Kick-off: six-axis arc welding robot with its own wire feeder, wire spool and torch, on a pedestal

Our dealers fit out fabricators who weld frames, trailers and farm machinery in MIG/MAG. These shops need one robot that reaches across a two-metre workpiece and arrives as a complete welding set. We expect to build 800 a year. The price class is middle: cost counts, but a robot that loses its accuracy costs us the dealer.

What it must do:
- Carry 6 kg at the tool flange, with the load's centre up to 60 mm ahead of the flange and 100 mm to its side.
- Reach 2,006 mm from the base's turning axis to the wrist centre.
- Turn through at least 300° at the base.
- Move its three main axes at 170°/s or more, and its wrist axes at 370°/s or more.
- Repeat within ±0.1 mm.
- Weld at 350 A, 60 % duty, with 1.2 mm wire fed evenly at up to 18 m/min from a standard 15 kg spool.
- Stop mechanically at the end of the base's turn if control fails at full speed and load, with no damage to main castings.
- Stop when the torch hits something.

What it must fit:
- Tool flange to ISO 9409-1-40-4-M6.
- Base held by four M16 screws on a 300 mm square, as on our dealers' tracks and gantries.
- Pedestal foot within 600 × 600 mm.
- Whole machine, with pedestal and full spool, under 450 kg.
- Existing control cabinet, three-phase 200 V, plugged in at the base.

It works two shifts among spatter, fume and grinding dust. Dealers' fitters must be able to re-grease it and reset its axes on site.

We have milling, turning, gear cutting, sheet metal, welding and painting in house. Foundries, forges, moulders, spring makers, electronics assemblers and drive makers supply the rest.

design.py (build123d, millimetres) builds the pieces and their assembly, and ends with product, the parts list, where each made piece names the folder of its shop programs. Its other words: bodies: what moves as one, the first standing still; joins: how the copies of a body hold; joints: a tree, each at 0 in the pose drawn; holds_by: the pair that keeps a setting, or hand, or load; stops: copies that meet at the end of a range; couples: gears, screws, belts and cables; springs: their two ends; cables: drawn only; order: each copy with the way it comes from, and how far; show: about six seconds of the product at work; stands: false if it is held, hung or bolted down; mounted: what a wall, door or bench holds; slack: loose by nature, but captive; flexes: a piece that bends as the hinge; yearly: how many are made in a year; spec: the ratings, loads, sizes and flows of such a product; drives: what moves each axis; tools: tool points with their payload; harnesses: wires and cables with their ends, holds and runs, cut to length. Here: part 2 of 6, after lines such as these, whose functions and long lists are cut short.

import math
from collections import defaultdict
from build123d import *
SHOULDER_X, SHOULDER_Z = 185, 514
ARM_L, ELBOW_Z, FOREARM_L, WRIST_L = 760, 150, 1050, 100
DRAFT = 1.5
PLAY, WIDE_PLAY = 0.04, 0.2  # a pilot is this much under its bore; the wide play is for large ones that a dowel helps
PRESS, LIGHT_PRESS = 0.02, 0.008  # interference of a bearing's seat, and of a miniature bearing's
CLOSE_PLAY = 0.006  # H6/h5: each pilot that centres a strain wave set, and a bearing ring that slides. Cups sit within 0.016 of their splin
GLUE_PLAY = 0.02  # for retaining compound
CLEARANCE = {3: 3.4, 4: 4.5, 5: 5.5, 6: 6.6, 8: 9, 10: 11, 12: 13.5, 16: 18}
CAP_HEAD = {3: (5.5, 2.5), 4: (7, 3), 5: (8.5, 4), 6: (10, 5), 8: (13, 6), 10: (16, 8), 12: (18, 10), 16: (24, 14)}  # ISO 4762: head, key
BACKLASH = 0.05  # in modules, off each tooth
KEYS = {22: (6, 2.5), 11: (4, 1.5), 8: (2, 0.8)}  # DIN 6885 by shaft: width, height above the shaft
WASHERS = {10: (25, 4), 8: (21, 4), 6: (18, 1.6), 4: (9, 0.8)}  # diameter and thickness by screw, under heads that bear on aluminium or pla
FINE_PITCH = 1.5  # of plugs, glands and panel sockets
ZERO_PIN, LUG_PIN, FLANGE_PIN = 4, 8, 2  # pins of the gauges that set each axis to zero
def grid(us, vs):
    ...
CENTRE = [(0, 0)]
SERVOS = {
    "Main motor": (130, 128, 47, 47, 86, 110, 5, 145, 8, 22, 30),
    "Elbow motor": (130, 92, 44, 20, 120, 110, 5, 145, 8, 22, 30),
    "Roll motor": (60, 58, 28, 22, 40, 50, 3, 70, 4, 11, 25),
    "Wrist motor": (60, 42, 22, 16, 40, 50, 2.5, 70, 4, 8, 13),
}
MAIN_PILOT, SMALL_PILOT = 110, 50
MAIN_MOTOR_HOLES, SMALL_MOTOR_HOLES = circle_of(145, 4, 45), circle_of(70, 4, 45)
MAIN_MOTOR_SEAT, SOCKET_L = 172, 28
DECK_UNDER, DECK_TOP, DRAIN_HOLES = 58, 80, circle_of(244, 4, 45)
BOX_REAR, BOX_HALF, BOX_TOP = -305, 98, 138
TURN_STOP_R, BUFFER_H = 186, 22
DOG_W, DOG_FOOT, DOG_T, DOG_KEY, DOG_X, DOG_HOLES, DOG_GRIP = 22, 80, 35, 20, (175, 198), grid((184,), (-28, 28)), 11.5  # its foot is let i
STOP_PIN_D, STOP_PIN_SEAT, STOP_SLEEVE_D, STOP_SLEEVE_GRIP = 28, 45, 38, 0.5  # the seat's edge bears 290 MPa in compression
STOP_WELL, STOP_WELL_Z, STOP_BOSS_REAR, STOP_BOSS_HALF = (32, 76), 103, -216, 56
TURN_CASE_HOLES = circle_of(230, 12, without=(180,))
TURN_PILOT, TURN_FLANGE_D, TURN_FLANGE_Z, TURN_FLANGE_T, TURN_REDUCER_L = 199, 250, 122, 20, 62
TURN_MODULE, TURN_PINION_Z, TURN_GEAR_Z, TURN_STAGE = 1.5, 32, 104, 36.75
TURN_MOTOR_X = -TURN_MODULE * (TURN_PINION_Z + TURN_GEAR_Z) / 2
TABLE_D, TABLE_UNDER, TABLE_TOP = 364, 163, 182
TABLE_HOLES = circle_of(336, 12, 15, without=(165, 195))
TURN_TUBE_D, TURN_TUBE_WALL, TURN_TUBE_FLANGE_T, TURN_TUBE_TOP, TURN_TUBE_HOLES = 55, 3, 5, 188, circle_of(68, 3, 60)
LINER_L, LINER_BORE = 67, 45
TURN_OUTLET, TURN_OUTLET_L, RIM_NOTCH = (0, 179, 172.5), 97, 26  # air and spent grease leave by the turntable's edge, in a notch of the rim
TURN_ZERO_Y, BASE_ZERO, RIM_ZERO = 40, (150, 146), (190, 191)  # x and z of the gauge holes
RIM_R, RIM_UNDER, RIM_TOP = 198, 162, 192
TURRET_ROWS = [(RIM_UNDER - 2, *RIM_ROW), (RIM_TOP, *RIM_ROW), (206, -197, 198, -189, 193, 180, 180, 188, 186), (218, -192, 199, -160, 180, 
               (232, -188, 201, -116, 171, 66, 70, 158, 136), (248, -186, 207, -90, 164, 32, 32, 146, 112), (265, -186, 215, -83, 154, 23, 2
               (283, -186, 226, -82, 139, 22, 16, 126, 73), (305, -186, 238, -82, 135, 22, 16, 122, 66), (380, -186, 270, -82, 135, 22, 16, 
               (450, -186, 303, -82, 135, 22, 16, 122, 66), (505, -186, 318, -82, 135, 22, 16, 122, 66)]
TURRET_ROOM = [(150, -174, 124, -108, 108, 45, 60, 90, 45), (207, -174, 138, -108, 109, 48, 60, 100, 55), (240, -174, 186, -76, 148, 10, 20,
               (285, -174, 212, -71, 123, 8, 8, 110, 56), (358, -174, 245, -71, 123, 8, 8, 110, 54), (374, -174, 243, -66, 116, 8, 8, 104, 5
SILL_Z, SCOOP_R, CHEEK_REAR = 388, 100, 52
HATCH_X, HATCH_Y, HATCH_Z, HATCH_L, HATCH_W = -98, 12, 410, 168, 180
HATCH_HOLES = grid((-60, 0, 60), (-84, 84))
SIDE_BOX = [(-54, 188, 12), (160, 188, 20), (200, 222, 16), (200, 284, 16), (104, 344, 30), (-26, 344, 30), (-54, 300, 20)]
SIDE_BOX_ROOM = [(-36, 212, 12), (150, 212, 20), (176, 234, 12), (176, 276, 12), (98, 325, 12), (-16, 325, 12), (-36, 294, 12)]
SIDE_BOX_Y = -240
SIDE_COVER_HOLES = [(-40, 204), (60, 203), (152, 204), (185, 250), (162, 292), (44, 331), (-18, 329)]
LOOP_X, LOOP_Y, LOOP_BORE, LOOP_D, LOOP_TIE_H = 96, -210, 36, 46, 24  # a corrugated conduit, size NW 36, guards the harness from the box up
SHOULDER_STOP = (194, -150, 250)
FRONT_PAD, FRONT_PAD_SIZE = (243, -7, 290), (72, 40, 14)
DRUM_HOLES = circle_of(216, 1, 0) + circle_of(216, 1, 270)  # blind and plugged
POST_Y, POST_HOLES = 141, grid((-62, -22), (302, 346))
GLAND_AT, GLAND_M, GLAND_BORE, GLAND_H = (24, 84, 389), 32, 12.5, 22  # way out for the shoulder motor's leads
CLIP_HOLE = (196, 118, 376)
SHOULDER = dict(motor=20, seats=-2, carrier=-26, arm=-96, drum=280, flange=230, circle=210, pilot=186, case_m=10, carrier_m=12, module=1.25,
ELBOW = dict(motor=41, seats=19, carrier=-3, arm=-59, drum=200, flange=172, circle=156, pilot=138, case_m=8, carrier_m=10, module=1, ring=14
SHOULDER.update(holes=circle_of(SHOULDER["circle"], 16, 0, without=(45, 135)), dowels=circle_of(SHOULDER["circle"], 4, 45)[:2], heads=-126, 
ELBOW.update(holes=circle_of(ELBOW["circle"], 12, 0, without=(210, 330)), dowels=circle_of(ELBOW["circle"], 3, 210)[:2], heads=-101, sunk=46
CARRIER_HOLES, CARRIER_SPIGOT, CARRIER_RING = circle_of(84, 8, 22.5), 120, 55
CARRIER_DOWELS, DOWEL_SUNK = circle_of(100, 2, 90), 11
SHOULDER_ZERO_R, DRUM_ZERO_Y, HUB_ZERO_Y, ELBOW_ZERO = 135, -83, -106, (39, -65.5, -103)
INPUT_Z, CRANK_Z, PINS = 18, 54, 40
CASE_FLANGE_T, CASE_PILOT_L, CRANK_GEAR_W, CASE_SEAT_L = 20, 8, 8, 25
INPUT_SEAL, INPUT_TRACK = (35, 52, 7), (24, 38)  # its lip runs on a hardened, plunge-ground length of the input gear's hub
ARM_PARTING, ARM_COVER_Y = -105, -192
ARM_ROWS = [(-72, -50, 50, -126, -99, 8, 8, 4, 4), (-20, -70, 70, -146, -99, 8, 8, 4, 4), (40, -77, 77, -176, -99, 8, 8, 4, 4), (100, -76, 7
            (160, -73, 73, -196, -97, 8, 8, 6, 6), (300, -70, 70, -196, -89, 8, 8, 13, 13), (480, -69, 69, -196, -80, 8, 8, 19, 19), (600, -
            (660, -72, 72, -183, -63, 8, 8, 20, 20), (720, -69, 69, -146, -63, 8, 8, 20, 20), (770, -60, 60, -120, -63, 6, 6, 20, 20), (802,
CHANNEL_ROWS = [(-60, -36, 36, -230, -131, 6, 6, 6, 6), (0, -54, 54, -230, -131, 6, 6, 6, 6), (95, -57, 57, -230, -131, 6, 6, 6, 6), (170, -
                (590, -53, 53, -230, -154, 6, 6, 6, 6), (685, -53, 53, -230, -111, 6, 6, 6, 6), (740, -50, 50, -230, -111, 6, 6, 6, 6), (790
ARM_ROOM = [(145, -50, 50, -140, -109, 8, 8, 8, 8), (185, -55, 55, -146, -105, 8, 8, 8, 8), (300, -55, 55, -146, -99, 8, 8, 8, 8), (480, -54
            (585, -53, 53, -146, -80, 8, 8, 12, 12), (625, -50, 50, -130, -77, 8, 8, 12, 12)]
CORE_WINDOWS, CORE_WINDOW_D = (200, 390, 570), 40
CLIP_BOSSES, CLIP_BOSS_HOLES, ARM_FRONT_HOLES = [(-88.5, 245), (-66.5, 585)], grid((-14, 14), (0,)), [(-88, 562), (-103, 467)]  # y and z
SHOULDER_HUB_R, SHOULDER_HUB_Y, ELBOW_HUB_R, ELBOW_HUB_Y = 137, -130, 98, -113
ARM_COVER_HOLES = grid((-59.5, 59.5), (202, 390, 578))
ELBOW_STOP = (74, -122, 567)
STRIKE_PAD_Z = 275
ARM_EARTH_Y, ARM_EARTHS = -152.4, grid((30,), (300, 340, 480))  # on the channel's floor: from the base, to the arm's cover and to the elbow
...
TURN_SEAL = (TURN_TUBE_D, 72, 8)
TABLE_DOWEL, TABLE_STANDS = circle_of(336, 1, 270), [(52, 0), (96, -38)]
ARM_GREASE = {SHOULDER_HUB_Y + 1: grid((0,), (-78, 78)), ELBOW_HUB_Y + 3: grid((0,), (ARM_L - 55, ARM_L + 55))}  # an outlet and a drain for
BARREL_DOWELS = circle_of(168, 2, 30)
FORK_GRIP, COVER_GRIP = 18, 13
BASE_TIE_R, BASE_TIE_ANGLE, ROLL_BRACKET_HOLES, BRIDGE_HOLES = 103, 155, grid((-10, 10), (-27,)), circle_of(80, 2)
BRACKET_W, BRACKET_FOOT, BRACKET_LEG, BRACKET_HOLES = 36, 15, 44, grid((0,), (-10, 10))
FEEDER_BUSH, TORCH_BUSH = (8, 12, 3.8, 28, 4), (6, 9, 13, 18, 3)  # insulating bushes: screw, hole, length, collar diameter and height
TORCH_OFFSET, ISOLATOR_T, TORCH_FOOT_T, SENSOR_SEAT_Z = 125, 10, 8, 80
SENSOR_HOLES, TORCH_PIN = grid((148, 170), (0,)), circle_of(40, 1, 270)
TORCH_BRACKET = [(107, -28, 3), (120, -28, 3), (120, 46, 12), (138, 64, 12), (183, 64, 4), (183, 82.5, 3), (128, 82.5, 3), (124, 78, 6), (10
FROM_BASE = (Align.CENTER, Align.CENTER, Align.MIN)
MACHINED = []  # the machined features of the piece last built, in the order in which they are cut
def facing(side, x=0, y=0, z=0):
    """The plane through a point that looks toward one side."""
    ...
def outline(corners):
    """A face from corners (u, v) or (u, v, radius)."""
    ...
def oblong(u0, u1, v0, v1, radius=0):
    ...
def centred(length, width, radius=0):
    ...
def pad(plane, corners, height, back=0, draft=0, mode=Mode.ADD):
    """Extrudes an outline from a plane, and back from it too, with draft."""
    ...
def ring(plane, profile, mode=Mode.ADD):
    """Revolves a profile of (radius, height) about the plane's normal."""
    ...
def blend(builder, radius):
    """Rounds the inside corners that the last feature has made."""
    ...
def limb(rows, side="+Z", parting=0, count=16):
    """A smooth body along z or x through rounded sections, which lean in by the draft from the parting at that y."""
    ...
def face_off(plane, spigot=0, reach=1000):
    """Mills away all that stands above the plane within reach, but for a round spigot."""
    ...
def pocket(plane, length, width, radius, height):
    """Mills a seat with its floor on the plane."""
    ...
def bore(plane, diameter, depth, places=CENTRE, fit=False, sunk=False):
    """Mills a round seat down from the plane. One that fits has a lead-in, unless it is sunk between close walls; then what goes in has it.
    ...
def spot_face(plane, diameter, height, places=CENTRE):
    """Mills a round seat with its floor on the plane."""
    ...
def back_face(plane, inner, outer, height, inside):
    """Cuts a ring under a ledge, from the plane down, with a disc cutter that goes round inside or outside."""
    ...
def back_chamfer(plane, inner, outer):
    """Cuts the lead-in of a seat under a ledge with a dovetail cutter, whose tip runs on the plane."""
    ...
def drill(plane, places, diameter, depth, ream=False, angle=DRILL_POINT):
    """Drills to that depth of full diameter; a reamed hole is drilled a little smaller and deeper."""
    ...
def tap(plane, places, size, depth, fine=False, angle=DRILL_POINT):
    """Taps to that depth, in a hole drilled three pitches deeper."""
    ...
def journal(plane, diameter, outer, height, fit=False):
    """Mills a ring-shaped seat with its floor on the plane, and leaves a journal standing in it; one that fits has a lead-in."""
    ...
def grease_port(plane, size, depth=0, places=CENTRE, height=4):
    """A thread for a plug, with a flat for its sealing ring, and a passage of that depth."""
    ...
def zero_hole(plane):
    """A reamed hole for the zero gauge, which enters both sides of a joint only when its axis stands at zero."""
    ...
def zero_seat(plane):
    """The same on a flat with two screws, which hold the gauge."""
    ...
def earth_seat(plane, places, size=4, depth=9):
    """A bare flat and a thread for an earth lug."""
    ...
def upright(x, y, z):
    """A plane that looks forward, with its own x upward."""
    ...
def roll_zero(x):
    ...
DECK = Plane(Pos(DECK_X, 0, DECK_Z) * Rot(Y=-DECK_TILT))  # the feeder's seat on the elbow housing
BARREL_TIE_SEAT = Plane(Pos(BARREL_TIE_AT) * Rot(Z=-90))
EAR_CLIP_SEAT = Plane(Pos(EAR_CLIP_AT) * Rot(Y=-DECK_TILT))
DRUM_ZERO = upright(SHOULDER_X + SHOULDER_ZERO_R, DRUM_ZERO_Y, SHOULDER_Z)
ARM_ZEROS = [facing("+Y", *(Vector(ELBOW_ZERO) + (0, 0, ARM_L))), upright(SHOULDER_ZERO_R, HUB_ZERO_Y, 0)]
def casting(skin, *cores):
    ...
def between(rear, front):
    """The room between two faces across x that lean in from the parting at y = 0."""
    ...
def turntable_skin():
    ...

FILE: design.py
def make_turntable():
    with BuildPart() as table:
        casting(turntable_skin())
        top, motor, under = facing("+Z", z=TABLE_TOP), facing("+Z", x=TURN_MOTOR_X, z=TABLE_TOP), facing("-Z", z=TURN_FLANGE_Z)
        face_off(top)
        face_off(facing("+Z", z=TABLE_UNDER - 1), spigot=TABLE_D - WIDE_PLAY)
        bore(top, TURN_SEAL[1], TURN_SEAL[2], fit=True)
        bore(top.offset(-TURN_SEAL[2]), TURN_TUBE_D + 5, 5)
        bore(motor, MAIN_PILOT, 6, fit=True)
        bore(motor.offset(-6), 54, 35)
        tap(motor, MAIN_MOTOR_HOLES, 8, 22)
        tap(top, [hole for stand in TABLE_STANDS for hole in shifted(BRACKET_HOLES, *stand)], 4, 8.5)
        pocket(facing("+Z", DOG_X[0] + 11.5, 0, TABLE_UNDER - 1), 24, 130, 10, 24)  # flats for the dog and the outlet's plug
        pocket(facing("+Z", 0, TURN_OUTLET[1] + 12, TABLE_UNDER - 1), 90, 24, 10, 24)
        drill(top, TABLE_HOLES, CLEARANCE[10], 12)
        drill(top, TABLE_DOWEL, 8, 10, ream=True)
        drill(top, TABLE_DOWEL, CLEARANCE[5], TABLE_TOP - TABLE_UNDER + 1)  # to knock the dowel out
        face_off(under)
        bore(under, TURN_PILOT - PLAY + WIDE_PLAY, 24, fit=True)
        tap(under, TURN_CASE_HOLES, 10, 18)
        spot_face(facing("-Z", z=TABLE_UNDER + 8), 18, 9, TABLE_HOLES)
        spot_face(facing("-Z", 0, TURN_OUTLET[1] - TURN_OUTLET_L, TABLE_TOP - 4), 16, 12)  # air gathers here
        drill(facing("+Y", *TURN_OUTLET), CENTRE, 12 - FINE_PITCH, TURN_OUTLET_L)
        tap(facing("+Y", *TURN_OUTLET), CENTRE, 12, 14, fine=True)
    return table.part


def drum(plane, joint):
    """The cast drum round a cycloidal reducer; the plane is the parting and looks toward the motor."""
    r, front, back = joint["drum"] / 2, joint["motor"] + 2, joint["arm"] + 2
    ring(plane, [(0, back), (r + back * 0.03, back, 3), (r, 0), (r - front * 0.03, front, 10), (0, front)])


def recess(plane, diameter, floor, top):
    """The cast hollow from which a seat is bored."""
    ring(plane, [(0, floor + 3), (diameter / 2 - 4.5, floor + 3, 4), (diameter / 2 - 3, top + 5), (0, top + 5)], Mode.SUBTRACT)


def drum_room(plane, joint):
    r, floor = joint["flange"] / 2 + 3, joint["carrier"]
    ring(plane, [(0, floor - 3), (joint["pilot"] / 2 - 2, floor - 3), (joint["pilot"] / 2 + 2, floor + 1), (r, floor + 1, 6), (r + 2, joint["arm"] - 14), (0, joint["arm"] - 14)])


def drive_seats(x, z, joint):
    """The seats for the motor, the input seal and the reducer's carrier on the two sides of a drum's wall."""
    motor, seats, carrier = facing("+Y", x, joint["motor"], z), facing("+Y", x, joint["seats"], z), facing("-Y", x, joint["carrier"], z)
    wall = joint["seats"] - joint["carrier"]
    spot_face(motor, MAIN_MOTOR_SEAT, joint["sunk"])
    bore(motor, MAIN_PILOT, joint["motor"] - joint["seats"], fit=True)
    bore(seats, INPUT_SEAL[1], INPUT_SEAL[2], fit=True)
    bore(seats.offset(-INPUT_SEAL[2]), INPUT_SEAL[0] + 5, wall - INPUT_SEAL[2] + 4)
    tap(motor, MAIN_MOTOR_HOLES, 8, 16)
    drill(seats, CARRIER_HOLES, CLEARANCE[joint["carrier_m"]], wall + 4)
    spot_face(carrier, joint["pilot"] + 6, 4)
    bore(carrier, CARRIER_SPIGOT, 3, fit=True)
    drill(carrier.offset(-3), CARRIER_DOWELS, 10, 20.5 - DOWEL_SUNK, ream=True)


def inlet_face(x, z, joint):
    return facing("-X", x + 2 - joint["drum"] / 2, joint["inlet"], z)


def grease_inlet(x, z, joint):
    """From the drum's rear to the room behind the input seal, so that grease has to cross the reducer to reach the outlet in the arm."""
    grease_port(inlet_face(x, z, joint), 12)
    drill(inlet_face(x, z, joint), CENTRE, joint["passage"], joint["drum"] / 2 - 2 - (INPUT_SEAL[0] + 3) / 2)


def front_pad():
    (x, y, z), (length, height, radius), lean = FRONT_PAD, FRONT_PAD_SIZE, math.tan(math.radians(DRAFT))
    edge = [(u, height / 2 - lean * abs(u), radius if u else 0) for u in (y - length / 2, 0, y + length / 2)]
    with BuildPart() as boss:
        pad(facing("+X", x - 48, 0, z), edge + [(u, -v, r) for u, v, r in edge[::-1]], 60)
        add(Pos(0, 0, z) * between(x - 60, x + 4), mode=Mode.INTERSECT)
    return boss.part


def turret_skin():
    with BuildPart() as skin:
        add(limb(TURRET_ROWS, count=47))
        pad(facing("+X", x=-250), [(SHOULDER["motor"] - 9, 560), (SHOULDER["motor"] - 9, SILL_Z + 4, SCOOP_R), (200, SILL_Z - 4), (200, 560)], 650, mode=Mode.SUBTRACT)  # scoop under the motor
        for way in (1, -1):  # step behind the cheek
            extrude(Plane.XZ * outline([(-260, SILL_Z + 10), (CHEEK_REAR, SILL_Z + 10, 40), (CHEEK_REAR, 560), (-260, 560)]), 200, dir=(0.03, way, -0.03), mode=Mode.SUBTRACT)
        drum(facing("+Y", SHOULDER_X, 0, SHOULDER_Z), SHOULDER)
        recess(facing("+Y", SHOULDER_X, 0, SHOULDER_Z), MAIN_PILOT, SHOULDER["seats"] + 2, SHOULDER["motor"])
        pad(facing("-Y"), oblong(HATCH_X - HATCH_L / 2 - 3, HATCH_X + HATCH_L / 2 + 3, SILL_Z - 30, HATCH_Z + 5, 4), HATCH_W / 2 - HATCH_Y + 1, HATCH_W / 2 + HATCH_Y + 1, DRAFT)
        pad(facing("-Y"), SIDE_BOX, 3 - SIDE_BOX_Y, draft=DRAFT)
        add(front_pad())
        pad(facing("-Y"), oblong(-82, -2, 284, 364, 12), 0, POST_Y + 3, DRAFT)  # seat of the spool post
        blend(skin, 6)
        pad(facing("-Y", SHOULDER_X, 0, SHOULDER_Z), oblong(-14, 14, 128, 147, 4), 86, 4, DRAFT)  # lug on the drum; it runs on to the parting
    return skin.part


def turret_core():
    with BuildPart() as core:
        add(limb(TURRET_ROOM, count=17))
        ring(Plane.XY, [(0, RIM_UNDER - 22), (TABLE_D / 2 - 2, RIM_UNDER - 22), (TABLE_D / 2 - 3, TABLE_TOP - 3), (0, TABLE_TOP - 3)])
        pad(facing("+Z", HATCH_X, HATCH_Y, 340), oblong(-74, 70, -80, 77, 12), 95)
        pad(facing("-Y", y=-50), SIDE_BOX_ROOM, -SIDE_BOX_Y - 25)
        pad(facing("+Z", LOOP_X, LOOP_Y, 290), oblong(-32, 32, -55, 30, 22), 70)
    return core.part


def turret_drum_core():
    with BuildPart() as core:
        drum_room(facing("+Y", SHOULDER_X, 0, SHOULDER_Z), SHOULDER)
    return core.part


def make_turret():
    with BuildPart() as turret:
        casting(turret_skin(), turret_core(), turret_drum_core())
        rim, seat, hatch = facing("-Z", z=RIM_UNDER), facing("-Z", z=TABLE_TOP), facing("+Z", HATCH_X, HATCH_Y, HATCH_Z)
        side, post, stop, front = facing("-Y", y=SIDE_BOX_Y), facing("+Y", y=POST_Y), facing("+X", *SHOULDER_STOP), facing("+X", *FRONT_PAD)
        face_off(rim)
        bore(rim, TABLE_D, TABLE_TOP - RIM_UNDER, fit=True)
        tap(seat, TABLE_HOLES, 10, 17)
        pocket(facing("-Z", TURN_STOP_R, 0, TABLE_TOP), 44, DOG_FOOT + WIDE_PLAY, 9, TABLE_TOP - RIM_UNDER)
        tap(seat, DOG_HOLES, 8, 15.5)
        pocket(facing("-Z", 0, TURN_STOP_R, TABLE_TOP), RIM_NOTCH, 44, 9, TABLE_TOP - RIM_UNDER)
        drill(seat, [(u, -v) for u, v in TABLE_DOWEL], 8, 11, ream=True)
        pocket(hatch, HATCH_L + 16, HATCH_W + 16, 10, 6)
        tap(hatch, HATCH_HOLES, 4, 10)
        spot_face(facing("+Z", *GLAND_AT), 50, 24)
        tap(facing("+Z", *GLAND_AT), CENTRE, GLAND_M, 19, fine=True)
        pocket(facing("+Y", -42, POST_Y, 326), 100, 96, 10, 10)
        tap(post, [(u, -v) for u, v in POST_HOLES], 10, 17)
        face_off(side)
        tap(side, SIDE_COVER_HOLES, 5, 10)
        drive_seats(SHOULDER_X, SHOULDER_Z, SHOULDER)
        cheek_face = facing("+Y", SHOULDER_X, SHOULDER["motor"], SHOULDER_Z)
        spot_face(cheek_face, 16, 3, DRUM_HOLES)
        tap(cheek_face, DRUM_HOLES, 10, 13)
        spot_face(facing("+Y", *CLIP_HOLE), 11, 10)
        tap(facing("+Y", *CLIP_HOLE), CENTRE, 5, 8)
        spot_face(stop, 44, 5)
        tap(stop, CENTRE, 8, 13)
        pocket(front, FRONT_PAD_SIZE[0] + 4, FRONT_PAD_SIZE[1] + 4, FRONT_PAD_SIZE[2], 5)
        tap(front, grid((-19, 19), (0,)), 10, 12)
        zero_seat(DRUM_ZERO)
        zero_hole(facing("+X", RIM_ZERO[0], TURN_ZERO_Y, RIM_ZERO[1]))
        grease_inlet(SHOULDER_X, SHOULDER_Z, SHOULDER)
    return turret.part


def lower_arm_skin():
    with BuildPart() as skin:
        add(limb(ARM_ROWS, parting=ARM_PARTING, count=24))
        for z, r, joint, outer in ((0, SHOULDER_HUB_R, SHOULDER, SHOULDER_HUB_Y), (ARM_L, ELBOW_HUB_R, ELBOW, ELBOW_HUB_Y)):
            up, down = joint["arm"] + 3 - ARM_PARTING, outer - ARM_PARTING
            ring(facing("+Y", 0, ARM_PARTING, z), [(0, down), (r + down * 0.04, down, 5), (r, 0), (r - up * 0.03, up), (0, up)])
            blend(skin, 10)
        recess(facing("+Y", z=ARM_L), ELBOW["pilot"], ELBOW["arm"] - CASE_SEAT_L, ELBOW["arm"])
        pad(facing("-Y", y=ARM_PARTING), oblong(50, ELBOW_STOP[0] + 3, ELBOW_STOP[2] - 24, ELBOW_STOP[2] + 24, 6), 40, 8, DRAFT)
        pad(facing("-Y", y=ARM_PARTING), oblong(55, 75, STRIKE_PAD_Z - 28, STRIKE_PAD_Z + 28, 6), 66, 4, DRAFT)
        for y, z in CLIP_BOSSES:  # for hose clips
            pad(facing("-Y", y=ARM_PARTING), oblong(-24, 24, z - 26, z + 26, 10), 0, y + 2 - ARM_PARTING, 3)
            blend(skin, 3)
    return skin.part


def lower_arm_core():
    with BuildPart() as core:
        add(limb(CHANNEL_ROWS, parting=-210, count=35))
        for z in CORE_WINDOWS:
            ring(facing("+Y", z=z), oblong(0, CORE_WINDOW_D / 2, -170, -130))
        add(limb(ARM_ROOM, parting=-120, count=20))
    return core.part


def shoulder_hub_core():
    r, floor = SHOULDER["pilot"] / 2, SHOULDER["arm"] - CASE_SEAT_L + 3
    with BuildPart() as core:
        ring(facing("+Y"), [(0, floor), (r - 4.5, floor, 4), (r - 3, floor + 45), (0, floor + 45)])
    return core.part


def case_seat(z, joint):
    """The seat for a reducer's case in a hub of the lower arm."""
    face, heads = facing("+Y", 0, joint["arm"], z), facing("-Y", 0, joint["heads"], z)
    spot_face(face, joint["drum"] + 4, 4)
    bore(face, joint["pilot"] - PLAY + WIDE_PLAY, CASE_SEAT_L, fit=True)
    drill(face, [(u, -v) for u, v in joint["dowels"]], 8, 11, ream=True)
    spot_face(heads, WASHERS[joint["case_m"]][0] + 1, 20, joint["holes"])
    drill(heads, joint["holes"], CLEARANCE[joint["case_m"]], joint["arm"] - joint["heads"] + 4)


def make_lower_arm():
    with BuildPart() as arm:
        casting(lower_arm_skin(), lower_arm_core(), shoulder_hub_core())
        cover, stop = facing("-Y", y=ARM_COVER_Y), facing("+X", *ELBOW_STOP)
        face_off(cover)
        tap(cover, ARM_COVER_HOLES, 5, 12)
        earth_seat(facing("-Y", y=ARM_EARTH_Y), ARM_EARTHS)
        case_seat(0, SHOULDER)
        case_seat(ARM_L, ELBOW)
        for y, ports in ARM_GREASE.items():
            grease_port(facing("-Y", y=y), 12, 30, ports, height=6)
        for y, z in CLIP_BOSSES:
            pocket(facing("+Y", 0, y, z), 60, 60, 10, 3)
            tap(facing("+Y", 0, y, z), CLIP_BOSS_HOLES, 6, 8)
        pocket(facing("+Y", ELBOW_STOP[0] + 10, ARM_PARTING - 41, ELBOW_STOP[2]), 20, 72, 9, 50)
        tap(stop, CENTRE, 8, 13)
        spot_face(facing("+X", 67), 9, 4, ARM_FRONT_HOLES)
        tap(facing("+X", 67), ARM_FRONT_HOLES, 6, 7)
        for seat in ARM_ZEROS:
            zero_seat(seat)
    return arm.part


def cove(wall, y, side, radius):
    """The blend between the barrel and a wall of that outline, which ends at y, above (1) or below (-1) it."""
    middle = y + radius - 0.3
    rise = side * math.sqrt((BARREL_R - 2.3 + radius) ** 2 - middle ** 2)
    with BuildPart() as part:
        pad(facing("-Y"), wall, 0, middle, DRAFT)
        pad(facing("+X", z=ELBOW_Z), [(y - 2, rise), (middle, rise), (y - 2, rise * (y - 2) / middle)], 200, mode=Mode.INTERSECT)
        ring(facing("+X", 0, middle, ELBOW_Z + rise), oblong(0, radius, 0, 200), Mode.SUBTRACT)
        add(Pos(0, 0, ELBOW_Z) * between(BARREL_REAR + 9, 200), mode=Mode.INTERSECT)
    return part.part


def elbow_housing_skin():
    with BuildPart() as skin:
        pad(facing("-Y"), ELBOW_CHEEK, -ELBOW["arm"] - 2, ELBOW_CHEEK_Y, DRAFT)
        fillet(skin.edges().group_by(Axis.Y)[-1], ELBOW_CHEEK_EDGES[1])
        fillet(skin.edges().group_by(Axis.Y)[0], ELBOW_CHEEK_EDGES[0])
        ring(upright(0, 0, ELBOW_Z), [(0, BARREL_REAR - 3), (BARREL_R - 2, BARREL_REAR, 20), (BARREL_R, BARREL_FRONT + 2), (0, BARREL_FRONT + 5)])
        blend(skin, ELBOW_BLEND)
        pad(facing("-Y"), ELBOW_BOX, 3 - ELBOW_BOX_Y, draft=DRAFT)
        pad(facing("-Y"), ELBOW_DECK, 0, ELBOW_DECK_Y, DRAFT)
        add(cove(ELBOW_DECK, ELBOW_DECK_Y, 1, 30))
        recess(facing("+Y"), MAIN_MOTOR_SEAT, ELBOW["motor"] - 1, ELBOW_CHEEK_Y)
        recess(facing("+Y"), MAIN_PILOT, ELBOW["seats"], ELBOW["motor"])
        pad(facing("-Y"), oblong(95, 158, STRIKER_Z - 6, 160, 8), 14 - ELBOW_STOP[1], draft=DRAFT)  # seat of the striker
        pad(facing("-Y", ELBOW_ZERO[0], 0, ELBOW_ZERO[2]), [(-11, -11, 9), (11, -11, 9), (13, 24), (-22, 14)], 53, 5, DRAFT)  # lug for the zero pin
    return skin.part


def elbow_housing_core():
    with BuildPart() as core:
        pad(facing("+X", 10, 0, ELBOW_Z), [(-68, BARREL_FLOOR_Z - ELBOW_Z, 24), (68, BARREL_FLOOR_Z - ELBOW_Z, 24), (68, 30, 24), (35, 62, 8), (35, 87, 8), (-35, 87, 8), (-35, 62, 8), (-68, 30, 24)], BARREL_FRONT + 15)
        ring(facing("+X", z=ELBOW_Z), [(0, BARREL_REAR + 10), (75, BARREL_REAR + 10, 10), (76, BARREL_FRONT + 24), (0, BARREL_FRONT + 24)])
        pad(facing("-Y", y=-52), oblong(10, BARREL_REAR - 1, 126, 290, 6), 0, 53)  # the barrel's open rear
        pad(facing("-Y", y=-64), ELBOW_BOX_ROOM, -ELBOW_BOX_Y - 40)
        pad(facing("-Y", y=-20), [(36, 160, 4), (80, 148, 12), (144, 148, 12), (144, 215, 12), (36, 215, 6)], 60)  # the leads' window; the wall above it ends at full thickness
        pad(facing("+Z", ELBOW_LOOP_X, ELBOW_LOOP_Y, 118), oblong(-24, 24, -54, 26, 20), 50)
    return core.part


def elbow_drum_core():
    with BuildPart() as core:
        drum_room(facing("+Y"), ELBOW)
    return core.part


def make_elbow_housing():
    with BuildPart() as housing:
        casting(elbow_housing_skin(), elbow_housing_core(), elbow_drum_core())
        side, front, deck = facing("-Y", y=ELBOW_BOX_Y), facing("+X", BARREL_FRONT, 0, ELBOW_Z), DECK
        lug, striker = facing("+Y", ELBOW_ZERO[0], 3, ELBOW_ZERO[2]), facing("-Z", 128, ELBOW_STOP[1] - 3, STRIKER_Z)
        face_off(side)
        tap(side, ELBOW_COVER_HOLES, 5, 12)
        drive_seats(0, 0, ELBOW)
        face_off(front)
        tap(front, BARREL_HOLES, 6, 14)
        drill(front, BARREL_DOWELS, 6, 9, ream=True)
        face_off(deck)
        tap(deck, DECK_HOLES, 8, 15)
        tap(deck, FOOT_CLAMP_HOLES, 8, 17)
        tap(deck, [FEEDER_SOCKET], 20, 24, fine=True)
        spot_face(facing("+X", *SENSOR_SOCKET), 26, 3)
        tap(facing("+X", *SENSOR_SOCKET), CENTRE, 16, 16, fine=True)
        spot_face(facing("+Y", *EAR_HOLE), 16, 3)
        tap(facing("+Y", *EAR_HOLE), CENTRE, 8, 14)
        spot_face(lug, 16, 3)
        drill(lug, CENTRE, LUG_PIN, 60, ream=True)
        pocket(striker, 84, STRIKER_T + 12, 9, 5)
        tap(facing("-Z", 0, ELBOW_STOP[1], STRIKER_Z), STRIKER_HOLES, 10, 30)
        grease_inlet(0, 0, ELBOW)
        spot_face(EAR_CLIP_SEAT, 32, 13, [(EAR_CLIP_REACH / 2, 0)])
        tap(EAR_CLIP_SEAT, CENTRE, 5, 10)
        pocket(BARREL_TIE_SEAT, 48, BRACKET_W + 2, 9, 12)
        tap(BARREL_TIE_SEAT, BRACKET_HOLES, 4, 9)
    return housing.part


def roll_case_skin():
    rear, front, nose = BARREL_FRONT - 3, ROLL_SEAM_X + 3, ROLL_NOSE_D / 2 + 3
    with BuildPart() as skin:
        ring(Plane.XY, [(0, rear), (BARREL_R + 0.2, rear), (RING_R + 1, front), (nose + 0.5, front), (nose, ROLL_SEAT_X + 3), (0, ROLL_SEAT_X + 3)])
        recess(Plane.XY, STRAIN_WAVE_HOLLOW_BODY, ROLL_FLOOR_X, ROLL_SEAT_X)
    return skin.part

def make_roll_case():  # z runs along the forearm, as in the roll ring
    with BuildPart() as case:
        casting(roll_case_skin())
        seat, face, back, motor = facing("+Z", z=ROLL_SEAT_X), facing("+Z", z=ROLL_SEAM_X), facing("-Z", z=BARREL_FRONT), facing("-Z", 0, ROLL_MOTOR_Z, BARREL_FRONT)
        face_off(seat)
        face_off(face, spigot=ROLL_NOSE_D)
        bore(seat, STRAIN_WAVE_HOLLOW_BODY, ROLL_SEAT_X - ROLL_FLOOR_X, fit=True)
        bore(facing("+Z", z=ROLL_FLOOR_X), ROLL_TUBE_D + 4, 3)
        tap(seat, ROLL_FLANGE_HOLES, 5, 16)
        bore(face, 11, 7, BARREL_HOLES)
        drill(face.offset(-7), BARREL_HOLES, CLEARANCE[6], ROLL_SEAM_X - BARREL_FRONT - 6)
        face_off(back)
        bore(back, ROLL_SEAL[1], ROLL_SEAL[2], fit=True)
        bore(motor, SMALL_PILOT, 27, fit=True)
        tap(motor, SMALL_MOTOR_HOLES, 4, 11)
        tap(back, [(u, -v) for u, v in ROLL_BRACKET_HOLES], 4, 11)
        drill(back, [(u, -v) for u, v in BARREL_DOWELS], 6, 8, ream=True)
        grease_port(facing("+X", ROLL_PORT_Y, 0, ROLL_PORT_X), 6, 44, ROLL_PORTS, height=6)
        zero_seat(roll_zero(CASE_ZERO_X))
    return case.part


def roll_ring_skin():
    with BuildPart() as skin:
        ring(Plane.XY, [(0, RING_REAR_X - 3), (RING_R + 0.2, RING_REAR_X - 3), (NECK_FLANGE_R - 0.2, NECK_X + 3), (0, NECK_X + 3)])
        recess(Plane.XY, NECK_PILOT, ROLL_OUT_X + RING_WEB, NECK_X)
    return skin.part


def roll_ring_core():
    r, floor = ROLL_NOSE_D / 2 - 2, ROLL_OUT_X - 3
    with BuildPart() as core:
        ring(Plane.XY, [(0, RING_REAR_X - 25), (r, RING_REAR_X - 25), (r - 1.5, floor, 4), (0, floor)])
    return core.part


def make_roll_ring():
    with BuildPart() as part:
        casting(roll_ring_skin(), roll_ring_core())
        rear, seat, web, front = facing("-Z", z=RING_REAR_X), facing("-Z", z=ROLL_OUT_X), facing("+Z", z=ROLL_OUT_X + RING_WEB), facing("+Z", z=NECK_X)
        face_off(front)
        bore(front, NECK_PILOT, NECK_X - ROLL_OUT_X - RING_WEB, fit=True)
        bore(web, ROLL_TUBE_D, RING_WEB - 1, fit=True)
        tap(front, NECK_HOLES, 8, 17)
        drill(front, NECK_DOWEL, 6, 8, ream=True)
        drill(web, ROLL_SCREWS, CLEARANCE[STRAIN_WAVE_HOLLOW_OM], RING_WEB + 1)
        drill(web, ROLL_PINS, ROLL_PIN_D, RING_WEB + 1, ream=True)
        tap(web, ROLL_TUBE_HOLES, 3, 10)
        face_off(rear)
        bore(rear, ROLL_NOSE_D + 2, ROLL_OUT_X - RING_REAR_X)
        bore(seat, STRAIN_WAVE_HOLLOW_SHAFT + 7, 2)
        zero_seat(roll_zero(RING_ZERO_X))
    return part.part


def outward(u, v):
    """The side of the forearm toward which a screw's scallop opens."""
    return (u, 0) if abs(u) > abs(v) else (0, v)


def scallops(seat, places, size, length):
    """Seats at that x for the heads of screws along the forearm, milled from its sides."""
    head = CAP_HEAD[size][0]
    for u, v in places:
        out = Vector(0, *outward(u, v)).normalized()
        pocket(Plane(Vector(seat + length / 2, u, v) - out * (head + 1) / 2, x_dir=(1, 0, 0), z_dir=out), length, head + size, size / 2 + 0.1, 3 * size)


def neck_skin():
    with BuildPart() as skin:
        ring(facing("+X"), [(0, NECK_X - 20), (NECK_FLANGE_R, NECK_X - 20), (NECK_FLANGE_R, NECK_X + NECK_FLANGE_T + 1.5), (NECK_R, NECK_X + NECK_FLANGE_T + 4, NECK_BLEND),
                            (NECK_END_R - 1, FORK_X - 30, 60), (NECK_END_R, FORK_X + 8), (0, FORK_X + 8)])
        add(between(NECK_X - 7.5, FORK_X + 3.5), mode=Mode.INTERSECT)
    return skin.part


def neck_core():
    with BuildPart() as core:
        ring(facing("+X"), [(0, NECK_X - 45), (52, NECK_X - 45), (52, NECK_X + 10, 10), (NECK_R - NECK_WALL, NECK_X + 36, 20), (NECK_END_R - NECK_WALL, FORK_X - 60, 20),
                            (FORK_PILOT / 2 - 3, FORK_X - 22, 10), (FORK_PILOT / 2 - 3, FORK_X + 40), (0, FORK_X + 40)])
    return core.part


def make_neck():
    with BuildPart() as neck:
        casting(neck_skin(), neck_core())
        rear, front = facing("-X", NECK_X), facing("+X", FORK_X)
        face_off(front)
        bore(front, FORK_PILOT, 12, fit=True)
        tap(front, FORK_HOLES, 6, 15)
        drill(front, FORK_DOWEL, 6, 8, ream=True)
        face_off(rear.offset(4))
        face_off(rear, spigot=NECK_PILOT - WIDE_PLAY)
        drill(rear, NECK_HOLES, CLEARANCE[8], NECK_FLANGE_T + 1)
        drill(rear, NECK_DOWEL, 6, 8.5, ream=True)
        scallops(NECK_X + NECK_FLANGE_T, NECK_HOLES, 8, 20)
    return neck.part


def cheek(inset=0):
    """The outline of the fork's sides and their covers: a round nose, and edges that open toward the rear."""
    r, half = NOSE_R - inset, CHEEK_HALF - inset
    slope = math.atan2(CHEEK_HALF - NOSE_R, -CHEEK_X)
    tip = r * math.tan(math.pi / 4 - slope / 2) + 0.2
    return [(CHEEK_X + inset, -half, max(14 - inset, 6)), (r, -tip, r), (r, tip, r), (CHEEK_X + inset, half, max(14 - inset, 6))]


def fork_skin():
    with BuildPart() as skin:
        ring(facing("+X"), [(0, FORK_REAR - 9), (NECK_END_R, FORK_REAR - 9), (NECK_END_R, FORK_REAR + 22, 30), (46, FORK_REAR + 66, 6), (0, FORK_REAR + 72)])
        add(between(FORK_REAR - 7.5, 0), mode=Mode.INTERSECT)
        add(limb(FORK_ROWS, "+X"))
        pad(facing("-Y"), cheek(-1.4), FORK_HALF + 2.5, FORK_HALF + 2.5, DRAFT)
    return skin.part


def fork_core():
    with BuildPart() as core:
        ring(facing("+X"), [(0, FORK_REAR - 40), (36, FORK_REAR - 40), (36, -297), (0, -297)])
        pad(facing("-Y"), [(-335, -36, 10), (-290, -45, 30), (-160, -48, 20), (-96, 0, 14), (-160, 48, 20), (-290, 45, 30), (-335, 36, 10)], 33, 33, DRAFT)
        pad(facing("-Y", x=BAY_X), centred(BAY_L, BAY_H, 5), FORK_HALF + 22, FORK_HALF + 22)
    return core.part


def fork_slot_core():
    with BuildPart() as core:
        pad(facing("-Y"), SLOT_RAMP, SLOT_HALF, SLOT_HALF)
        for side, face in (("-Y", HUB_HALF + 1), ("+Y", HUB_HALF + 9)):  # bearing bosses of the cheeks
            ring(facing(side), [(0, face), (NOSE_R - 3, face, 2), (NOSE_R - 2, SLOT_HALF + 1), (0, SLOT_HALF + 1)], Mode.SUBTRACT)
        ring(facing("+Y"), oblong(0, CARRIER_D / 2 - 3, -FORK_HALF - 22, FORK_HALF + 22))
    return core.part


def make_fork():
    with BuildPart() as fork:
        casting(fork_skin(), fork_core(), fork_slot_core())
        right, left, rear, spline = facing("-Y", y=-FORK_HALF), facing("+Y", y=FORK_HALF), facing("-X", FORK_REAR), facing("-Y", y=BEND_SEAT_Y)
        for side, motor_x in ((right, BEND_MOTOR_X), (left, TWIST_MOTOR_X)):
            face_off(side, reach=8 - CHEEK_X)
            tap(side, COVER_HOLES, 4, 10)
            tap(side, [(motor_x + u, v) for u, v in MOTOR_PLATE_HOLES], 4, 9)
        bore(right, SPLINE_D, FORK_HALF + BEND_SEAT_Y, fit=True)
        bore(spline, CUP_D + 3, 14)
        ledge = facing("-Y", y=-HUB_HALF - 1 - BEND_BEARING[2])
        back_face(ledge.offset(RELIEF), CUP_D + 3, RELIEF_D, 8, inside=True)
        back_face(ledge, CUP_D + 3, BEND_BEARING[1] + GLUE_PLAY, 8, inside=True)
        back_chamfer(ledge.offset(-8), CUP_D + 2, BEND_BEARING[1] + 4)
        tap(spline, SPLINE_HOLES, 3, 7)
        shim = facing("+Y", y=CARRIER_SEAT_Y - SHIM_T)
        bore(left, CARRIER_FLANGE_D + 1, FORK_HALF - CARRIER_SEAT_Y + SHIM_T)
        bore(shim, CARRIER_D, 17, fit=True)
        tap(shim, CROSS_CARRIER_HOLES, 4, 10)
        drill(left, BEND_ZERO, ZERO_PIN, 21, ream=True)
        face_off(rear.offset(4))
        face_off(rear, spigot=FORK_PILOT - PLAY)
        drill(rear, FORK_HOLES, CLEARANCE[6], FORK_GRIP + 1)
        drill(rear, FORK_DOWEL, 6, 9, ream=True)
        tap(rear.offset(4), BRIDGE_HOLES, 3, 7)
        scallops(FORK_REAR + FORK_GRIP, FORK_HOLES, 6, 48)
    return fork.part


def fork_cover_skin():
    with BuildPart() as cover:
        pad(facing("+Z", z=-2), cheek(), COVER_H - CREASE_H + 2, draft=3)
        fillet(cover.edges().group_by(Axis.Z)[-1], 5)
        pad(facing("+Z", z=COVER_H - CREASE_H), cheek(CREASE_INSET), CREASE_H, draft=40)  # raised middle
    return cover.part


def fork_cover_core():
    ceiling = COVER_H - COVER_WALL
    with BuildPart() as core:
        pad(facing("+Z", z=-10), cheek(COVER_WALL - 0.1), ceiling - CREASE_H + 10, draft=3)
        fillet(core.edges().group_by(Axis.Z)[-1], 2)
        pad(facing("+Z", z=ceiling - CREASE_H), cheek(CREASE_INSET + 2), CREASE_H, draft=40)
        with Locations(*[(u, v, PULLEY_ROOM[1] - 1.6) for u, v in PULLEYS]):
            Cone(PULLEY_ROOM[0] / 2 - 2, PULLEY_ROOM[0] / 2 - 1, 3, align=FROM_BASE, mode=Mode.SUBTRACT)  # stock over the pulleys
        with Locations(*[(u, v, -10) for u, v in COVER_HOLES]):
            Cone(4.1, 5.2, COVER_H + 10, align=FROM_BASE, mode=Mode.SUBTRACT)  # screw bosses
    return core.part


def make_fork_cover():
    with BuildPart() as cover:
        casting(fork_cover_skin(), fork_cover_core())
        face_off(facing("-Z"))
        spot_face(facing("-Z", z=PULLEY_ROOM[1]), PULLEY_ROOM[0], 3, PULLEYS)  # what comes near the cast inside has its room milled
        pocket(facing("-Z", BEND_MOTOR_X, 0, MOTOR_PLATE_T + 1), MOTOR_PLATE_L + 6, MOTOR_PLATE_H + 2.4, 8, MOTOR_PLATE_T + 1)
        spot_face(facing("+Z", z=COVER_GRIP), 7.6, COVER_H - COVER_GRIP + 1, COVER_HOLES)
        drill(facing("+Z", z=COVER_GRIP), COVER_HOLES, CLEARANCE[4], COVER_GRIP + 1)
    return cover.part


def wrist_body_skin():
    with BuildPart() as skin:
        ring(facing("+X"), oblong(0, WRIST_R, NOSE_R, WRIST_END + 5))
        add(between(NOSE_R + 2.5, WRIST_END + 3), mode=Mode.INTERSECT)
        ring(facing("+Y"), [(0, -HUB_HALF - 10), (BEND_BEARING[0] / 2 + 3, -HUB_HALF - 10), (BEND_BEARING[0] / 2 + 4, -HUB_HALF - 2), (HUB_R - 1, -HUB_HALF - 2), (HUB_R, 0),
                            (HUB_R - 1, HUB_HALF + 2), (0, HUB_HALF + 2)])
        pad(facing("-Y"), oblong(0, 56, -34, 34, 4), HUB_HALF - 0.5, HUB_HALF - 0.5, 8)
        recess(facing("-Y"), CUP_D + 2, -BEND_SEAT_Y - CUP_L, HUB_HALF + 10)
    return skin.part


def make_wrist_body():
    with BuildPart() as body:
        casting(wrist_body_skin())
        end, left, cup = facing("+X", WRIST_END), facing("+Y", y=HUB_HALF), facing("-Y", y=BEND_SEAT_Y + CUP_L)
        spline, sleeve = facing("+X", TWIST_SEAT_X - SPLINE_W), facing("+X", SLEEVE_SEAT_X)
        trunnion = facing("-Y", y=-HUB_HALF - BEND_BEARING[2] - 0.5)
        face_off(end)
        bore(end, SPLINE_D, WRIST_END - TWIST_SEAT_X + SPLINE_W, fit=True)
        bore(spline, CUP_D + 1, 1)
        bore(spline.offset(-1), SLEEVE_FLANGE_D + 1, TWIST_SEAT_X - SPLINE_W - SLEEVE_SEAT_X - 1)
        bore(sleeve, SLEEVE_D, 23, fit=True)
        bore(sleeve.offset(-23), MITRE_ROOM - 0.5, 11)
        tap(end, WRIST_RING_HOLES, 4, 12)
        tap(spline, SPLINE_HOLES, 3, 9)
        tap(sleeve, SLEEVE_HOLES, 3, 7)
        spot_face(left, 2 * HUB_R + 4, 3)
        bore(left, SUPPORT_BEARING[1] - LIGHT_PRESS, SUPPORT_BEARING[2], fit=True)
        bore(left.offset(-SUPPORT_BEARING[2]), 46, 1)
        bore(left.offset(-SUPPORT_BEARING[2] - 1), MITRE_ROOM, HUB_HALF - SUPPORT_BEARING[2] + 11)
        spot_face(facing("+Y", y=PILOT_HEADS_Y), WASHERS[4][0] + 0.5, 10, PILOT_HOLES)
        drill(facing("+Y", y=PILOT_HEADS_Y), PILOT_HOLES, CLEARANCE[4], 21)
        spot_face(trunnion, 2 * HUB_R, 4)
        journal(facing("-Y", y=-HUB_HALF - 1), BEND_BEARING[0] + PRESS, 2 * HUB_R + 4, BEND_BEARING[2] - 0.5, fit=True)
        journal(facing("-Y", y=1.5 - HUB_HALF), BEND_BEARING[0] + 4, 2 * HUB_R + 4, 2.5)
        bore(trunnion, CUP_D + 2, HUB_HALF + BEND_BEARING[2] + 0.5 + BEND_SEAT_Y + CUP_L)
        bore(cup, PILOT_FLANGE_D, PILOT_FLANGE_T, fit=True, sunk=True)
        bore(cup.offset(-PILOT_FLANGE_T), 28, PILOT_IN - PILOT_FLANGE_T + 0.5)
        drill(cup.offset(-PILOT_FLANGE_T), PILOT_DOWELS, 4, 6, ream=True)
        drill(left, BEND_ZERO, ZERO_PIN, 6, ream=True)
        for port, depth in zip(WRIST_PORTS, (27, 18, 0)):
            grease_port(port, 6, depth, height=3)
    return body.part


def torch_bracket_skin():
    with BuildPart() as skin:
        pad(facing("-Y"), TORCH_BRACKET, 23, 23, DRAFT)
    return skin.part


def make_torch_bracket():
    with BuildPart() as bracket:
        casting(torch_bracket_skin())
        foot, heads, seat = facing("-X", WRIST_L + ISOLATOR_T), facing("+X", WRIST_L + ISOLATOR_T + TORCH_FOOT_T), facing("+Z", z=SENSOR_SEAT_Z)
        face_off(seat)
        drill(seat, SENSOR_HOLES, CLEARANCE[6], 23)
        spot_face(facing("-Z", z=SENSOR_SEAT_Z - 15), 11, 8, SENSOR_HOLES)
        pocket(foot, 66, 76, 10, 4)
        drill(foot, TOOL_HOLES, TORCH_BUSH[1], TORCH_FOOT_T + 3)
        drill(foot, TORCH_PIN, 6, TORCH_FOOT_T + 3, ream=True)
        pocket(heads, 66, 58, 10, 4)
    return bracket.part


# Turned pieces and gears, each about its own z
def chamfered(profile):
    """Corners (radius, z), with a third number where a corner is chamfered."""
    out = []
    for k, (r, z, *size) in enumerate(profile):
        for other in (profile[k - 1], profile[(k + 1) % len(profile)]) if size else ():
            share = size[0] / math.dist((r, z), other[:2])
            out.append((r + (other[0] - r) * share, z + (other[1] - z) * share))
        out += [] if size else [(r, z)]
    return out


def turned(profile):
    MACHINED.append(dict(kind="turn", profile=chamfered(profile), solid=ring(Plane.XY, chamfered(profile))))


def flank(module, count):
    """Radius and half angle at places along a 20 degree involute tooth, with backlash."""
    pitch, base = module * count / 2, module * count / 2 * math.cos(math.radians(20))
    involute = lambda r: math.tan(math.acos(min(base / r, 1))) - math.acos(min(base / r, 1))
    return [(r, (math.pi / 2 - BACKLASH) / count + involute(pitch) - involute(r)) for r in (pitch + module * step for step in (-1.25, -0.5, 0.25, 1))]


def gear_face(module, count):
    (r0, a0), (r1, a1), (r2, a2), (r3, a3) = flank(module, count)
    edges, step = [], 2 * math.pi / count
    for k in range(count):
        p = lambda r, a: (r * math.cos(k * step + a), r * math.sin(k * step + a))
        edges += [Edge.make_line(p(r0, -a0), p(r1, -a1)), Edge.make_three_point_arc(p(r1, -a1), p(r2, -a2), p(r3, -a3)), Edge.make_line(p(r3, -a3), p(r3, a3)),
                  Edge.make_three_point_arc(p(r3, a3), p(r2, a2), p(r1, a1)), Edge.make_line(p(r1, a1), p(r0, a0)), Edge.make_line(p(r0, a0), p(r0, step - a0))]
    return Face(Wire(edges))


def teeth(module, count, low, high):
    MACHINED.append(dict(kind="hob", module=module, count=count, low=low, high=high))
    gaps = Face(Wire.make_circle(module * (count / 2 + 2)), [gear_face(module, count).outer_wire()])
    extrude(Pos(0, 0, low) * gaps, high - low, dir=(0, 0, 1), mode=Mode.SUBTRACT)


def keyway(shaft, low, high):  # DIN 6885
    width, rise = KEYS[shaft]
    MACHINED.append(dict(kind="keyway", width=width, to=shaft / 2 + rise + 0.3, low=low, high=high))
    pad(facing("+Z", z=low), oblong(0, shaft / 2 + rise + 0.3, -width / 2, width / 2), high - low, mode=Mode.SUBTRACT)


def flats(*heights):
    """Flats for set screws on a wrist shaft."""
    for z in heights:
        pocket(facing("+X", FLAT_R, 0, z), 14, 4.4, 2.1, 1)


def key_floor():
    """From the axis of a wrist shaft to the underside of its keys."""
    width, rise = KEYS[SHAFT_BEARING[0]]
    return SHAFT_BEARING[0] / 2 + rise - width


def key_seats(*heights):  # DIN 6885 A, a quarter turn from the flats
    width = KEYS[SHAFT_BEARING[0]][0]
    for z in heights:
        pocket(facing("+Y", 0, key_floor(), z), width, KEY_L, width / 2, width)


def tube(diameter, wall, length, flange_d, flange_t, holes, size):
    r = (diameter - PLAY) / 2
    with BuildPart() as part:
        turned([(diameter / 2 - wall, -flange_t, 1), (flange_d / 2, -flange_t, 0.5), (flange_d / 2, 0, 0.5), (r, 0), (r, length, 0.7), (diameter / 2 - wall, length, 0.7)])
        drill(facing("-Z", z=-flange_t), [(u, -v) for u, v in holes], CLEARANCE[size], flange_t + 1)
    return part.part


def make_turn_tube():
    return tube(TURN_TUBE_D, TURN_TUBE_WALL, TURN_TUBE_TOP - DECK_UNDER, 79, TURN_TUBE_FLANGE_T, TURN_TUBE_HOLES, 5)


def make_tube_liner():  # one in each end of the turn tube, with a flared mouth for the harness
    r, seat = LINER_BORE / 2, TURN_TUBE_D / 2 - TURN_TUBE_WALL + 2 * PRESS
    with BuildPart() as liner:
        turned([(r, -LINER_L, 0.3), (seat, -LINER_L, 0.7), (seat, 0), (r + 4.8, 0), (r + 4.8, 3), (r + 3.8, 3), (r + 2, 2), (r + 0.7, 0), (r, -4)])
    return liner.part


def make_stop_pin():
    r, length = STOP_PIN_D / 2 + PRESS, STOP_PIN_SEAT + BOX_TOP - STOP_WELL_Z + BUFFER_H
    with BuildPart() as pin:
        turned([(0, 0), (r, 0, 1), (r, length, 1), (0, length)])
    return pin.part


def make_roll_tube():
    return tube(ROLL_TUBE_D, 2, ROLL_OUT_X + RING_WEB - BARREL_FRONT - 0.5, 44, 3, ROLL_TUBE_HOLES, 3)


def make_turn_pinion():  # z runs from the motor's face
    tip, shaft = TURN_MODULE * (TURN_PINION_Z / 2 + 1), SERVOS["Main motor"][9]
    with BuildPart() as pinion:
        turned([(shaft / 2, 6, 0.5), (19, 6, 0.5), (19, 13.5), (tip, 13.5, 0.5), (tip, 30.5, 0.5), (shaft / 2, 30.5, 0.5)])
        keyway(shaft, 6, 30.5)
        teeth(TURN_MODULE, TURN_PINION_Z, 13.5, 30.5)
    return pinion.part


def gear_end(joint):
    """From the motor's face to the end of the input gear."""
    return joint["motor"] - joint["arm"] + CASE_PILOT_L + CRANK_GEAR_W + 1.5


def input_gear(joint):  # z runs from the motor's face
    module, end, hub, shaft = joint["module"], gear_end(joint), INPUT_SEAL[0] / 2, SERVOS["Main motor"][9]
    tip, stem, start = module * (INPUT_Z / 2 + 1), module * (INPUT_Z / 2 - 1.5), end - CRANK_GEAR_W - 4
    with BuildPart() as gear:
        turned([(shaft / 2, 6, 0.5), (hub, 6, 0.5), (hub, INPUT_TRACK[1], 1.5), (stem, INPUT_TRACK[1]), (stem, start - 2 * (tip - stem)), (tip, start), (tip, end, 0.5),
                (CLEARANCE[6] / 2, end), (CLEARANCE[6] / 2, 31), (shaft / 2, 31)])
        pocket(facing("+X", shaft / 2 - 1, 0, 11), KEYS[shaft][0], 22, 2.1, 9)
        teeth(module, INPUT_Z, start - 2 * (tip - stem), end)
    return gear.part


def make_shoulder_input_gear():
    return input_gear(SHOULDER)


def make_elbow_input_gear():
    return input_gear(ELBOW)


def make_roll_pinion():  # z runs from the motor's face
    tip, shaft = ROLL_MODULE * (ROLL_PINION_Z / 2 + 1), SERVOS["Roll motor"][9]
    with BuildPart() as pinion:
        turned([(shaft / 2, 4, 0.3), (13, 4, 0.5), (13, 14.5), (tip, 14.5, 0.3), (tip, 25, 0.3), (shaft / 2, 25, 0.3)])
        tap(facing("+X", 13, 0, 9.5), CENTRE, 4, 9.5)
        keyway(shaft, 4, 25)
        teeth(ROLL_MODULE, ROLL_PINION_Z, 14.5, 25)
    return pinion.part


def make_roll_gear():
    tip = ROLL_MODULE * (ROLL_GEAR_Z / 2 + 1)
    with BuildPart() as gear:
        turned([(STRAIN_WAVE_HOLLOW_BORE / 2, -8, 0.3), (tip, -8, 0.3), (tip, 3, 0.3), (STRAIN_WAVE_HOLLOW_IND / 2, 3, 0.5), (STRAIN_WAVE_HOLLOW_IND / 2, 0), (STRAIN_WAVE_HOLLOW_BORE / 2, 0)])
        drill(facing("-Z", z=-8), ROLL_INPUT_HOLES, CLEARANCE[STRAIN_WAVE_HOLLOW_IM], 9)
        teeth(ROLL_MODULE, ROLL_GEAR_Z, -8, 3)
    return gear.part


def make_bend_cap():  # z runs outward from the circular spline; its bearing slides against a wave spring, behind a lip seal
    r, seat, land = (SPLINE_D - CLOSE_PLAY) / 2, (SHAFT_BEARING[1] + CLOSE_PLAY) / 2, WAVE_SPRING[0] / 2
    floor, top = CAP_BEARING_Z + SHAFT_BEARING[2] + WAVE_SPRING[2], CAP_SEAL_Z + BEND_SEAL[2]
    with BuildPart() as cap:
        turned([(22, 0), (r, 0, 0.5), (r, CAP_FLANGE_T, 0.3), (23.9, CAP_FLANGE_T), (23.9, CAP_T, 0.3), (12, CAP_T), (12, top, 0.5), (BEND_SEAL[1] / 2, top, 0.3), (BEND_SEAL[1] / 2, CAP_SEAL_Z),
                (land, CAP_SEAL_Z), (land, floor), (seat, floor), (seat, CAP_BEARING_Z, 0.3), (22, CAP_BEARING_Z)])
        drill(facing("-Z"), SPLINE_HOLES, CLEARANCE[3], CAP_FLANGE_T + 0.3)
        tap(facing("-Z", z=CAP_BEARING_Z), CAP_PORT, 6, CAP_T + 1)
    return cap.part


def make_cup_pilot():  # a steel hub in the wrist body: it centres the flexspline, takes its screws and carries the tip bearing. z runs outward from the cup's seat
    tight, close, seat, boss = (PILOT_FLANGE_D + PRESS) / 2, (CUP_BORE - CLOSE_PLAY) / 2, (TIP_BEARING[1] - LIGHT_PRESS) / 2, CUP_BOSS_D / 2
    with BuildPart() as pilot:
        turned([(3.75, -PILOT_IN), (boss, -PILOT_IN, 0.3), (boss, -PILOT_FLANGE_T), (tight, -PILOT_FLANGE_T, 0.4), (tight, 0, 0.3), (close, 0), (close, PILOT_OUT, 0.3),
                (seat, PILOT_OUT, 0.3), (seat, PILOT_OUT - TIP_BEARING[2]), (3.75, PILOT_OUT - TIP_BEARING[2])])
        tap(Plane.XY, CUP_HOLES, 5, PILOT_IN + 2)
        tap(Plane.XY, PILOT_HOLES, 4, PILOT_FLANGE_T + 1.5)
        drill(Plane.XY, PILOT_DOWELS, 4, PILOT_FLANGE_T + 1, ream=True)
    return pilot.part


def make_bend_shaft():  # z runs outward from the wrist centre
    r, tip, pilot, cap = SHAFT_BEARING[0] / 2, TIP_BEARING[0] / 2, PILOT_OUT - BEND_SEAT_Y - CUP_L, SPLINE_W + CAP_BEARING_Z - BEND_SEAT_Y
    plug = WAVE_PLUG_W - BEND_SEAT_Y
    with BuildPart() as shaft:
        turned([(0, pilot - TIP_BEARING[2]), (tip, pilot - TIP_BEARING[2], 0.3), (tip, pilot), (2.7, pilot), (2.7, pilot + 2), (r, pilot + 2, 0.5), (r, plug),
                (COLLAR_R, plug), (COLLAR_R, cap), (r, cap), (r, SHAFT_END, 0.3), (0, SHAFT_END)])
        flats(plug - WAVE_SCREW, BELT_Y)
        key_seats(WAVE_KEY, PULLEY_KEY)
    return shaft.part


def make_cross_shaft():  # the lip seal runs on its collar
    r, collar, pulley = SHAFT_BEARING[0] / 2, CROSS_SEAL[0] / 2, BELT_Y - PULLEY_W / 2
    with BuildPart() as shaft:
        turned([(0, SHAFT_START), (r, SHAFT_START, 0.3), (r, CROSS_BEARING_Y), (collar, CROSS_BEARING_Y), (collar, pulley, 0.4), (r, pulley), (r, SHAFT_END, 0.3), (0, SHAFT_END)])
        flats(MITRE_SCREW, BELT_Y)
        key_seats(MITRE_KEY, PULLEY_KEY)
    return shaft.part


def make_twist_shaft():
    r, end = SHAFT_BEARING[0] / 2, TWIST_SEAT_X - 0.5
    with BuildPart() as shaft:
        turned([(0, SHAFT_START), (r, SHAFT_START, 0.3), (r, SLEEVE_END), (COLLAR_R, SLEEVE_END), (COLLAR_R, TWIST_SEAT_X - WAVE_L), (r, TWIST_SEAT_X - WAVE_L), (r, end, 0.3), (0, end)])
        flats(MITRE_SCREW)
        pocket(facing("+X", FLAT_R, 0, end - 3), 14, 12, 2.1, 1)
        key_seats(MITRE_KEY)
        tap(facing("+Z", z=end), CENTRE, 4, 8)
    return shaft.part


def two_seats(low, high):
    """The bore of a carrier with a shaft bearing at each end, from the top down."""
    r, w = SHAFT_SEAT_R, SHAFT_BEARING[2]
    return [(r, high, 0.3), (r, high - w), (6.5, high - w), (6.5, MITRE_BACK + w), (r, MITRE_BACK + w), (r, low, 0.3)]
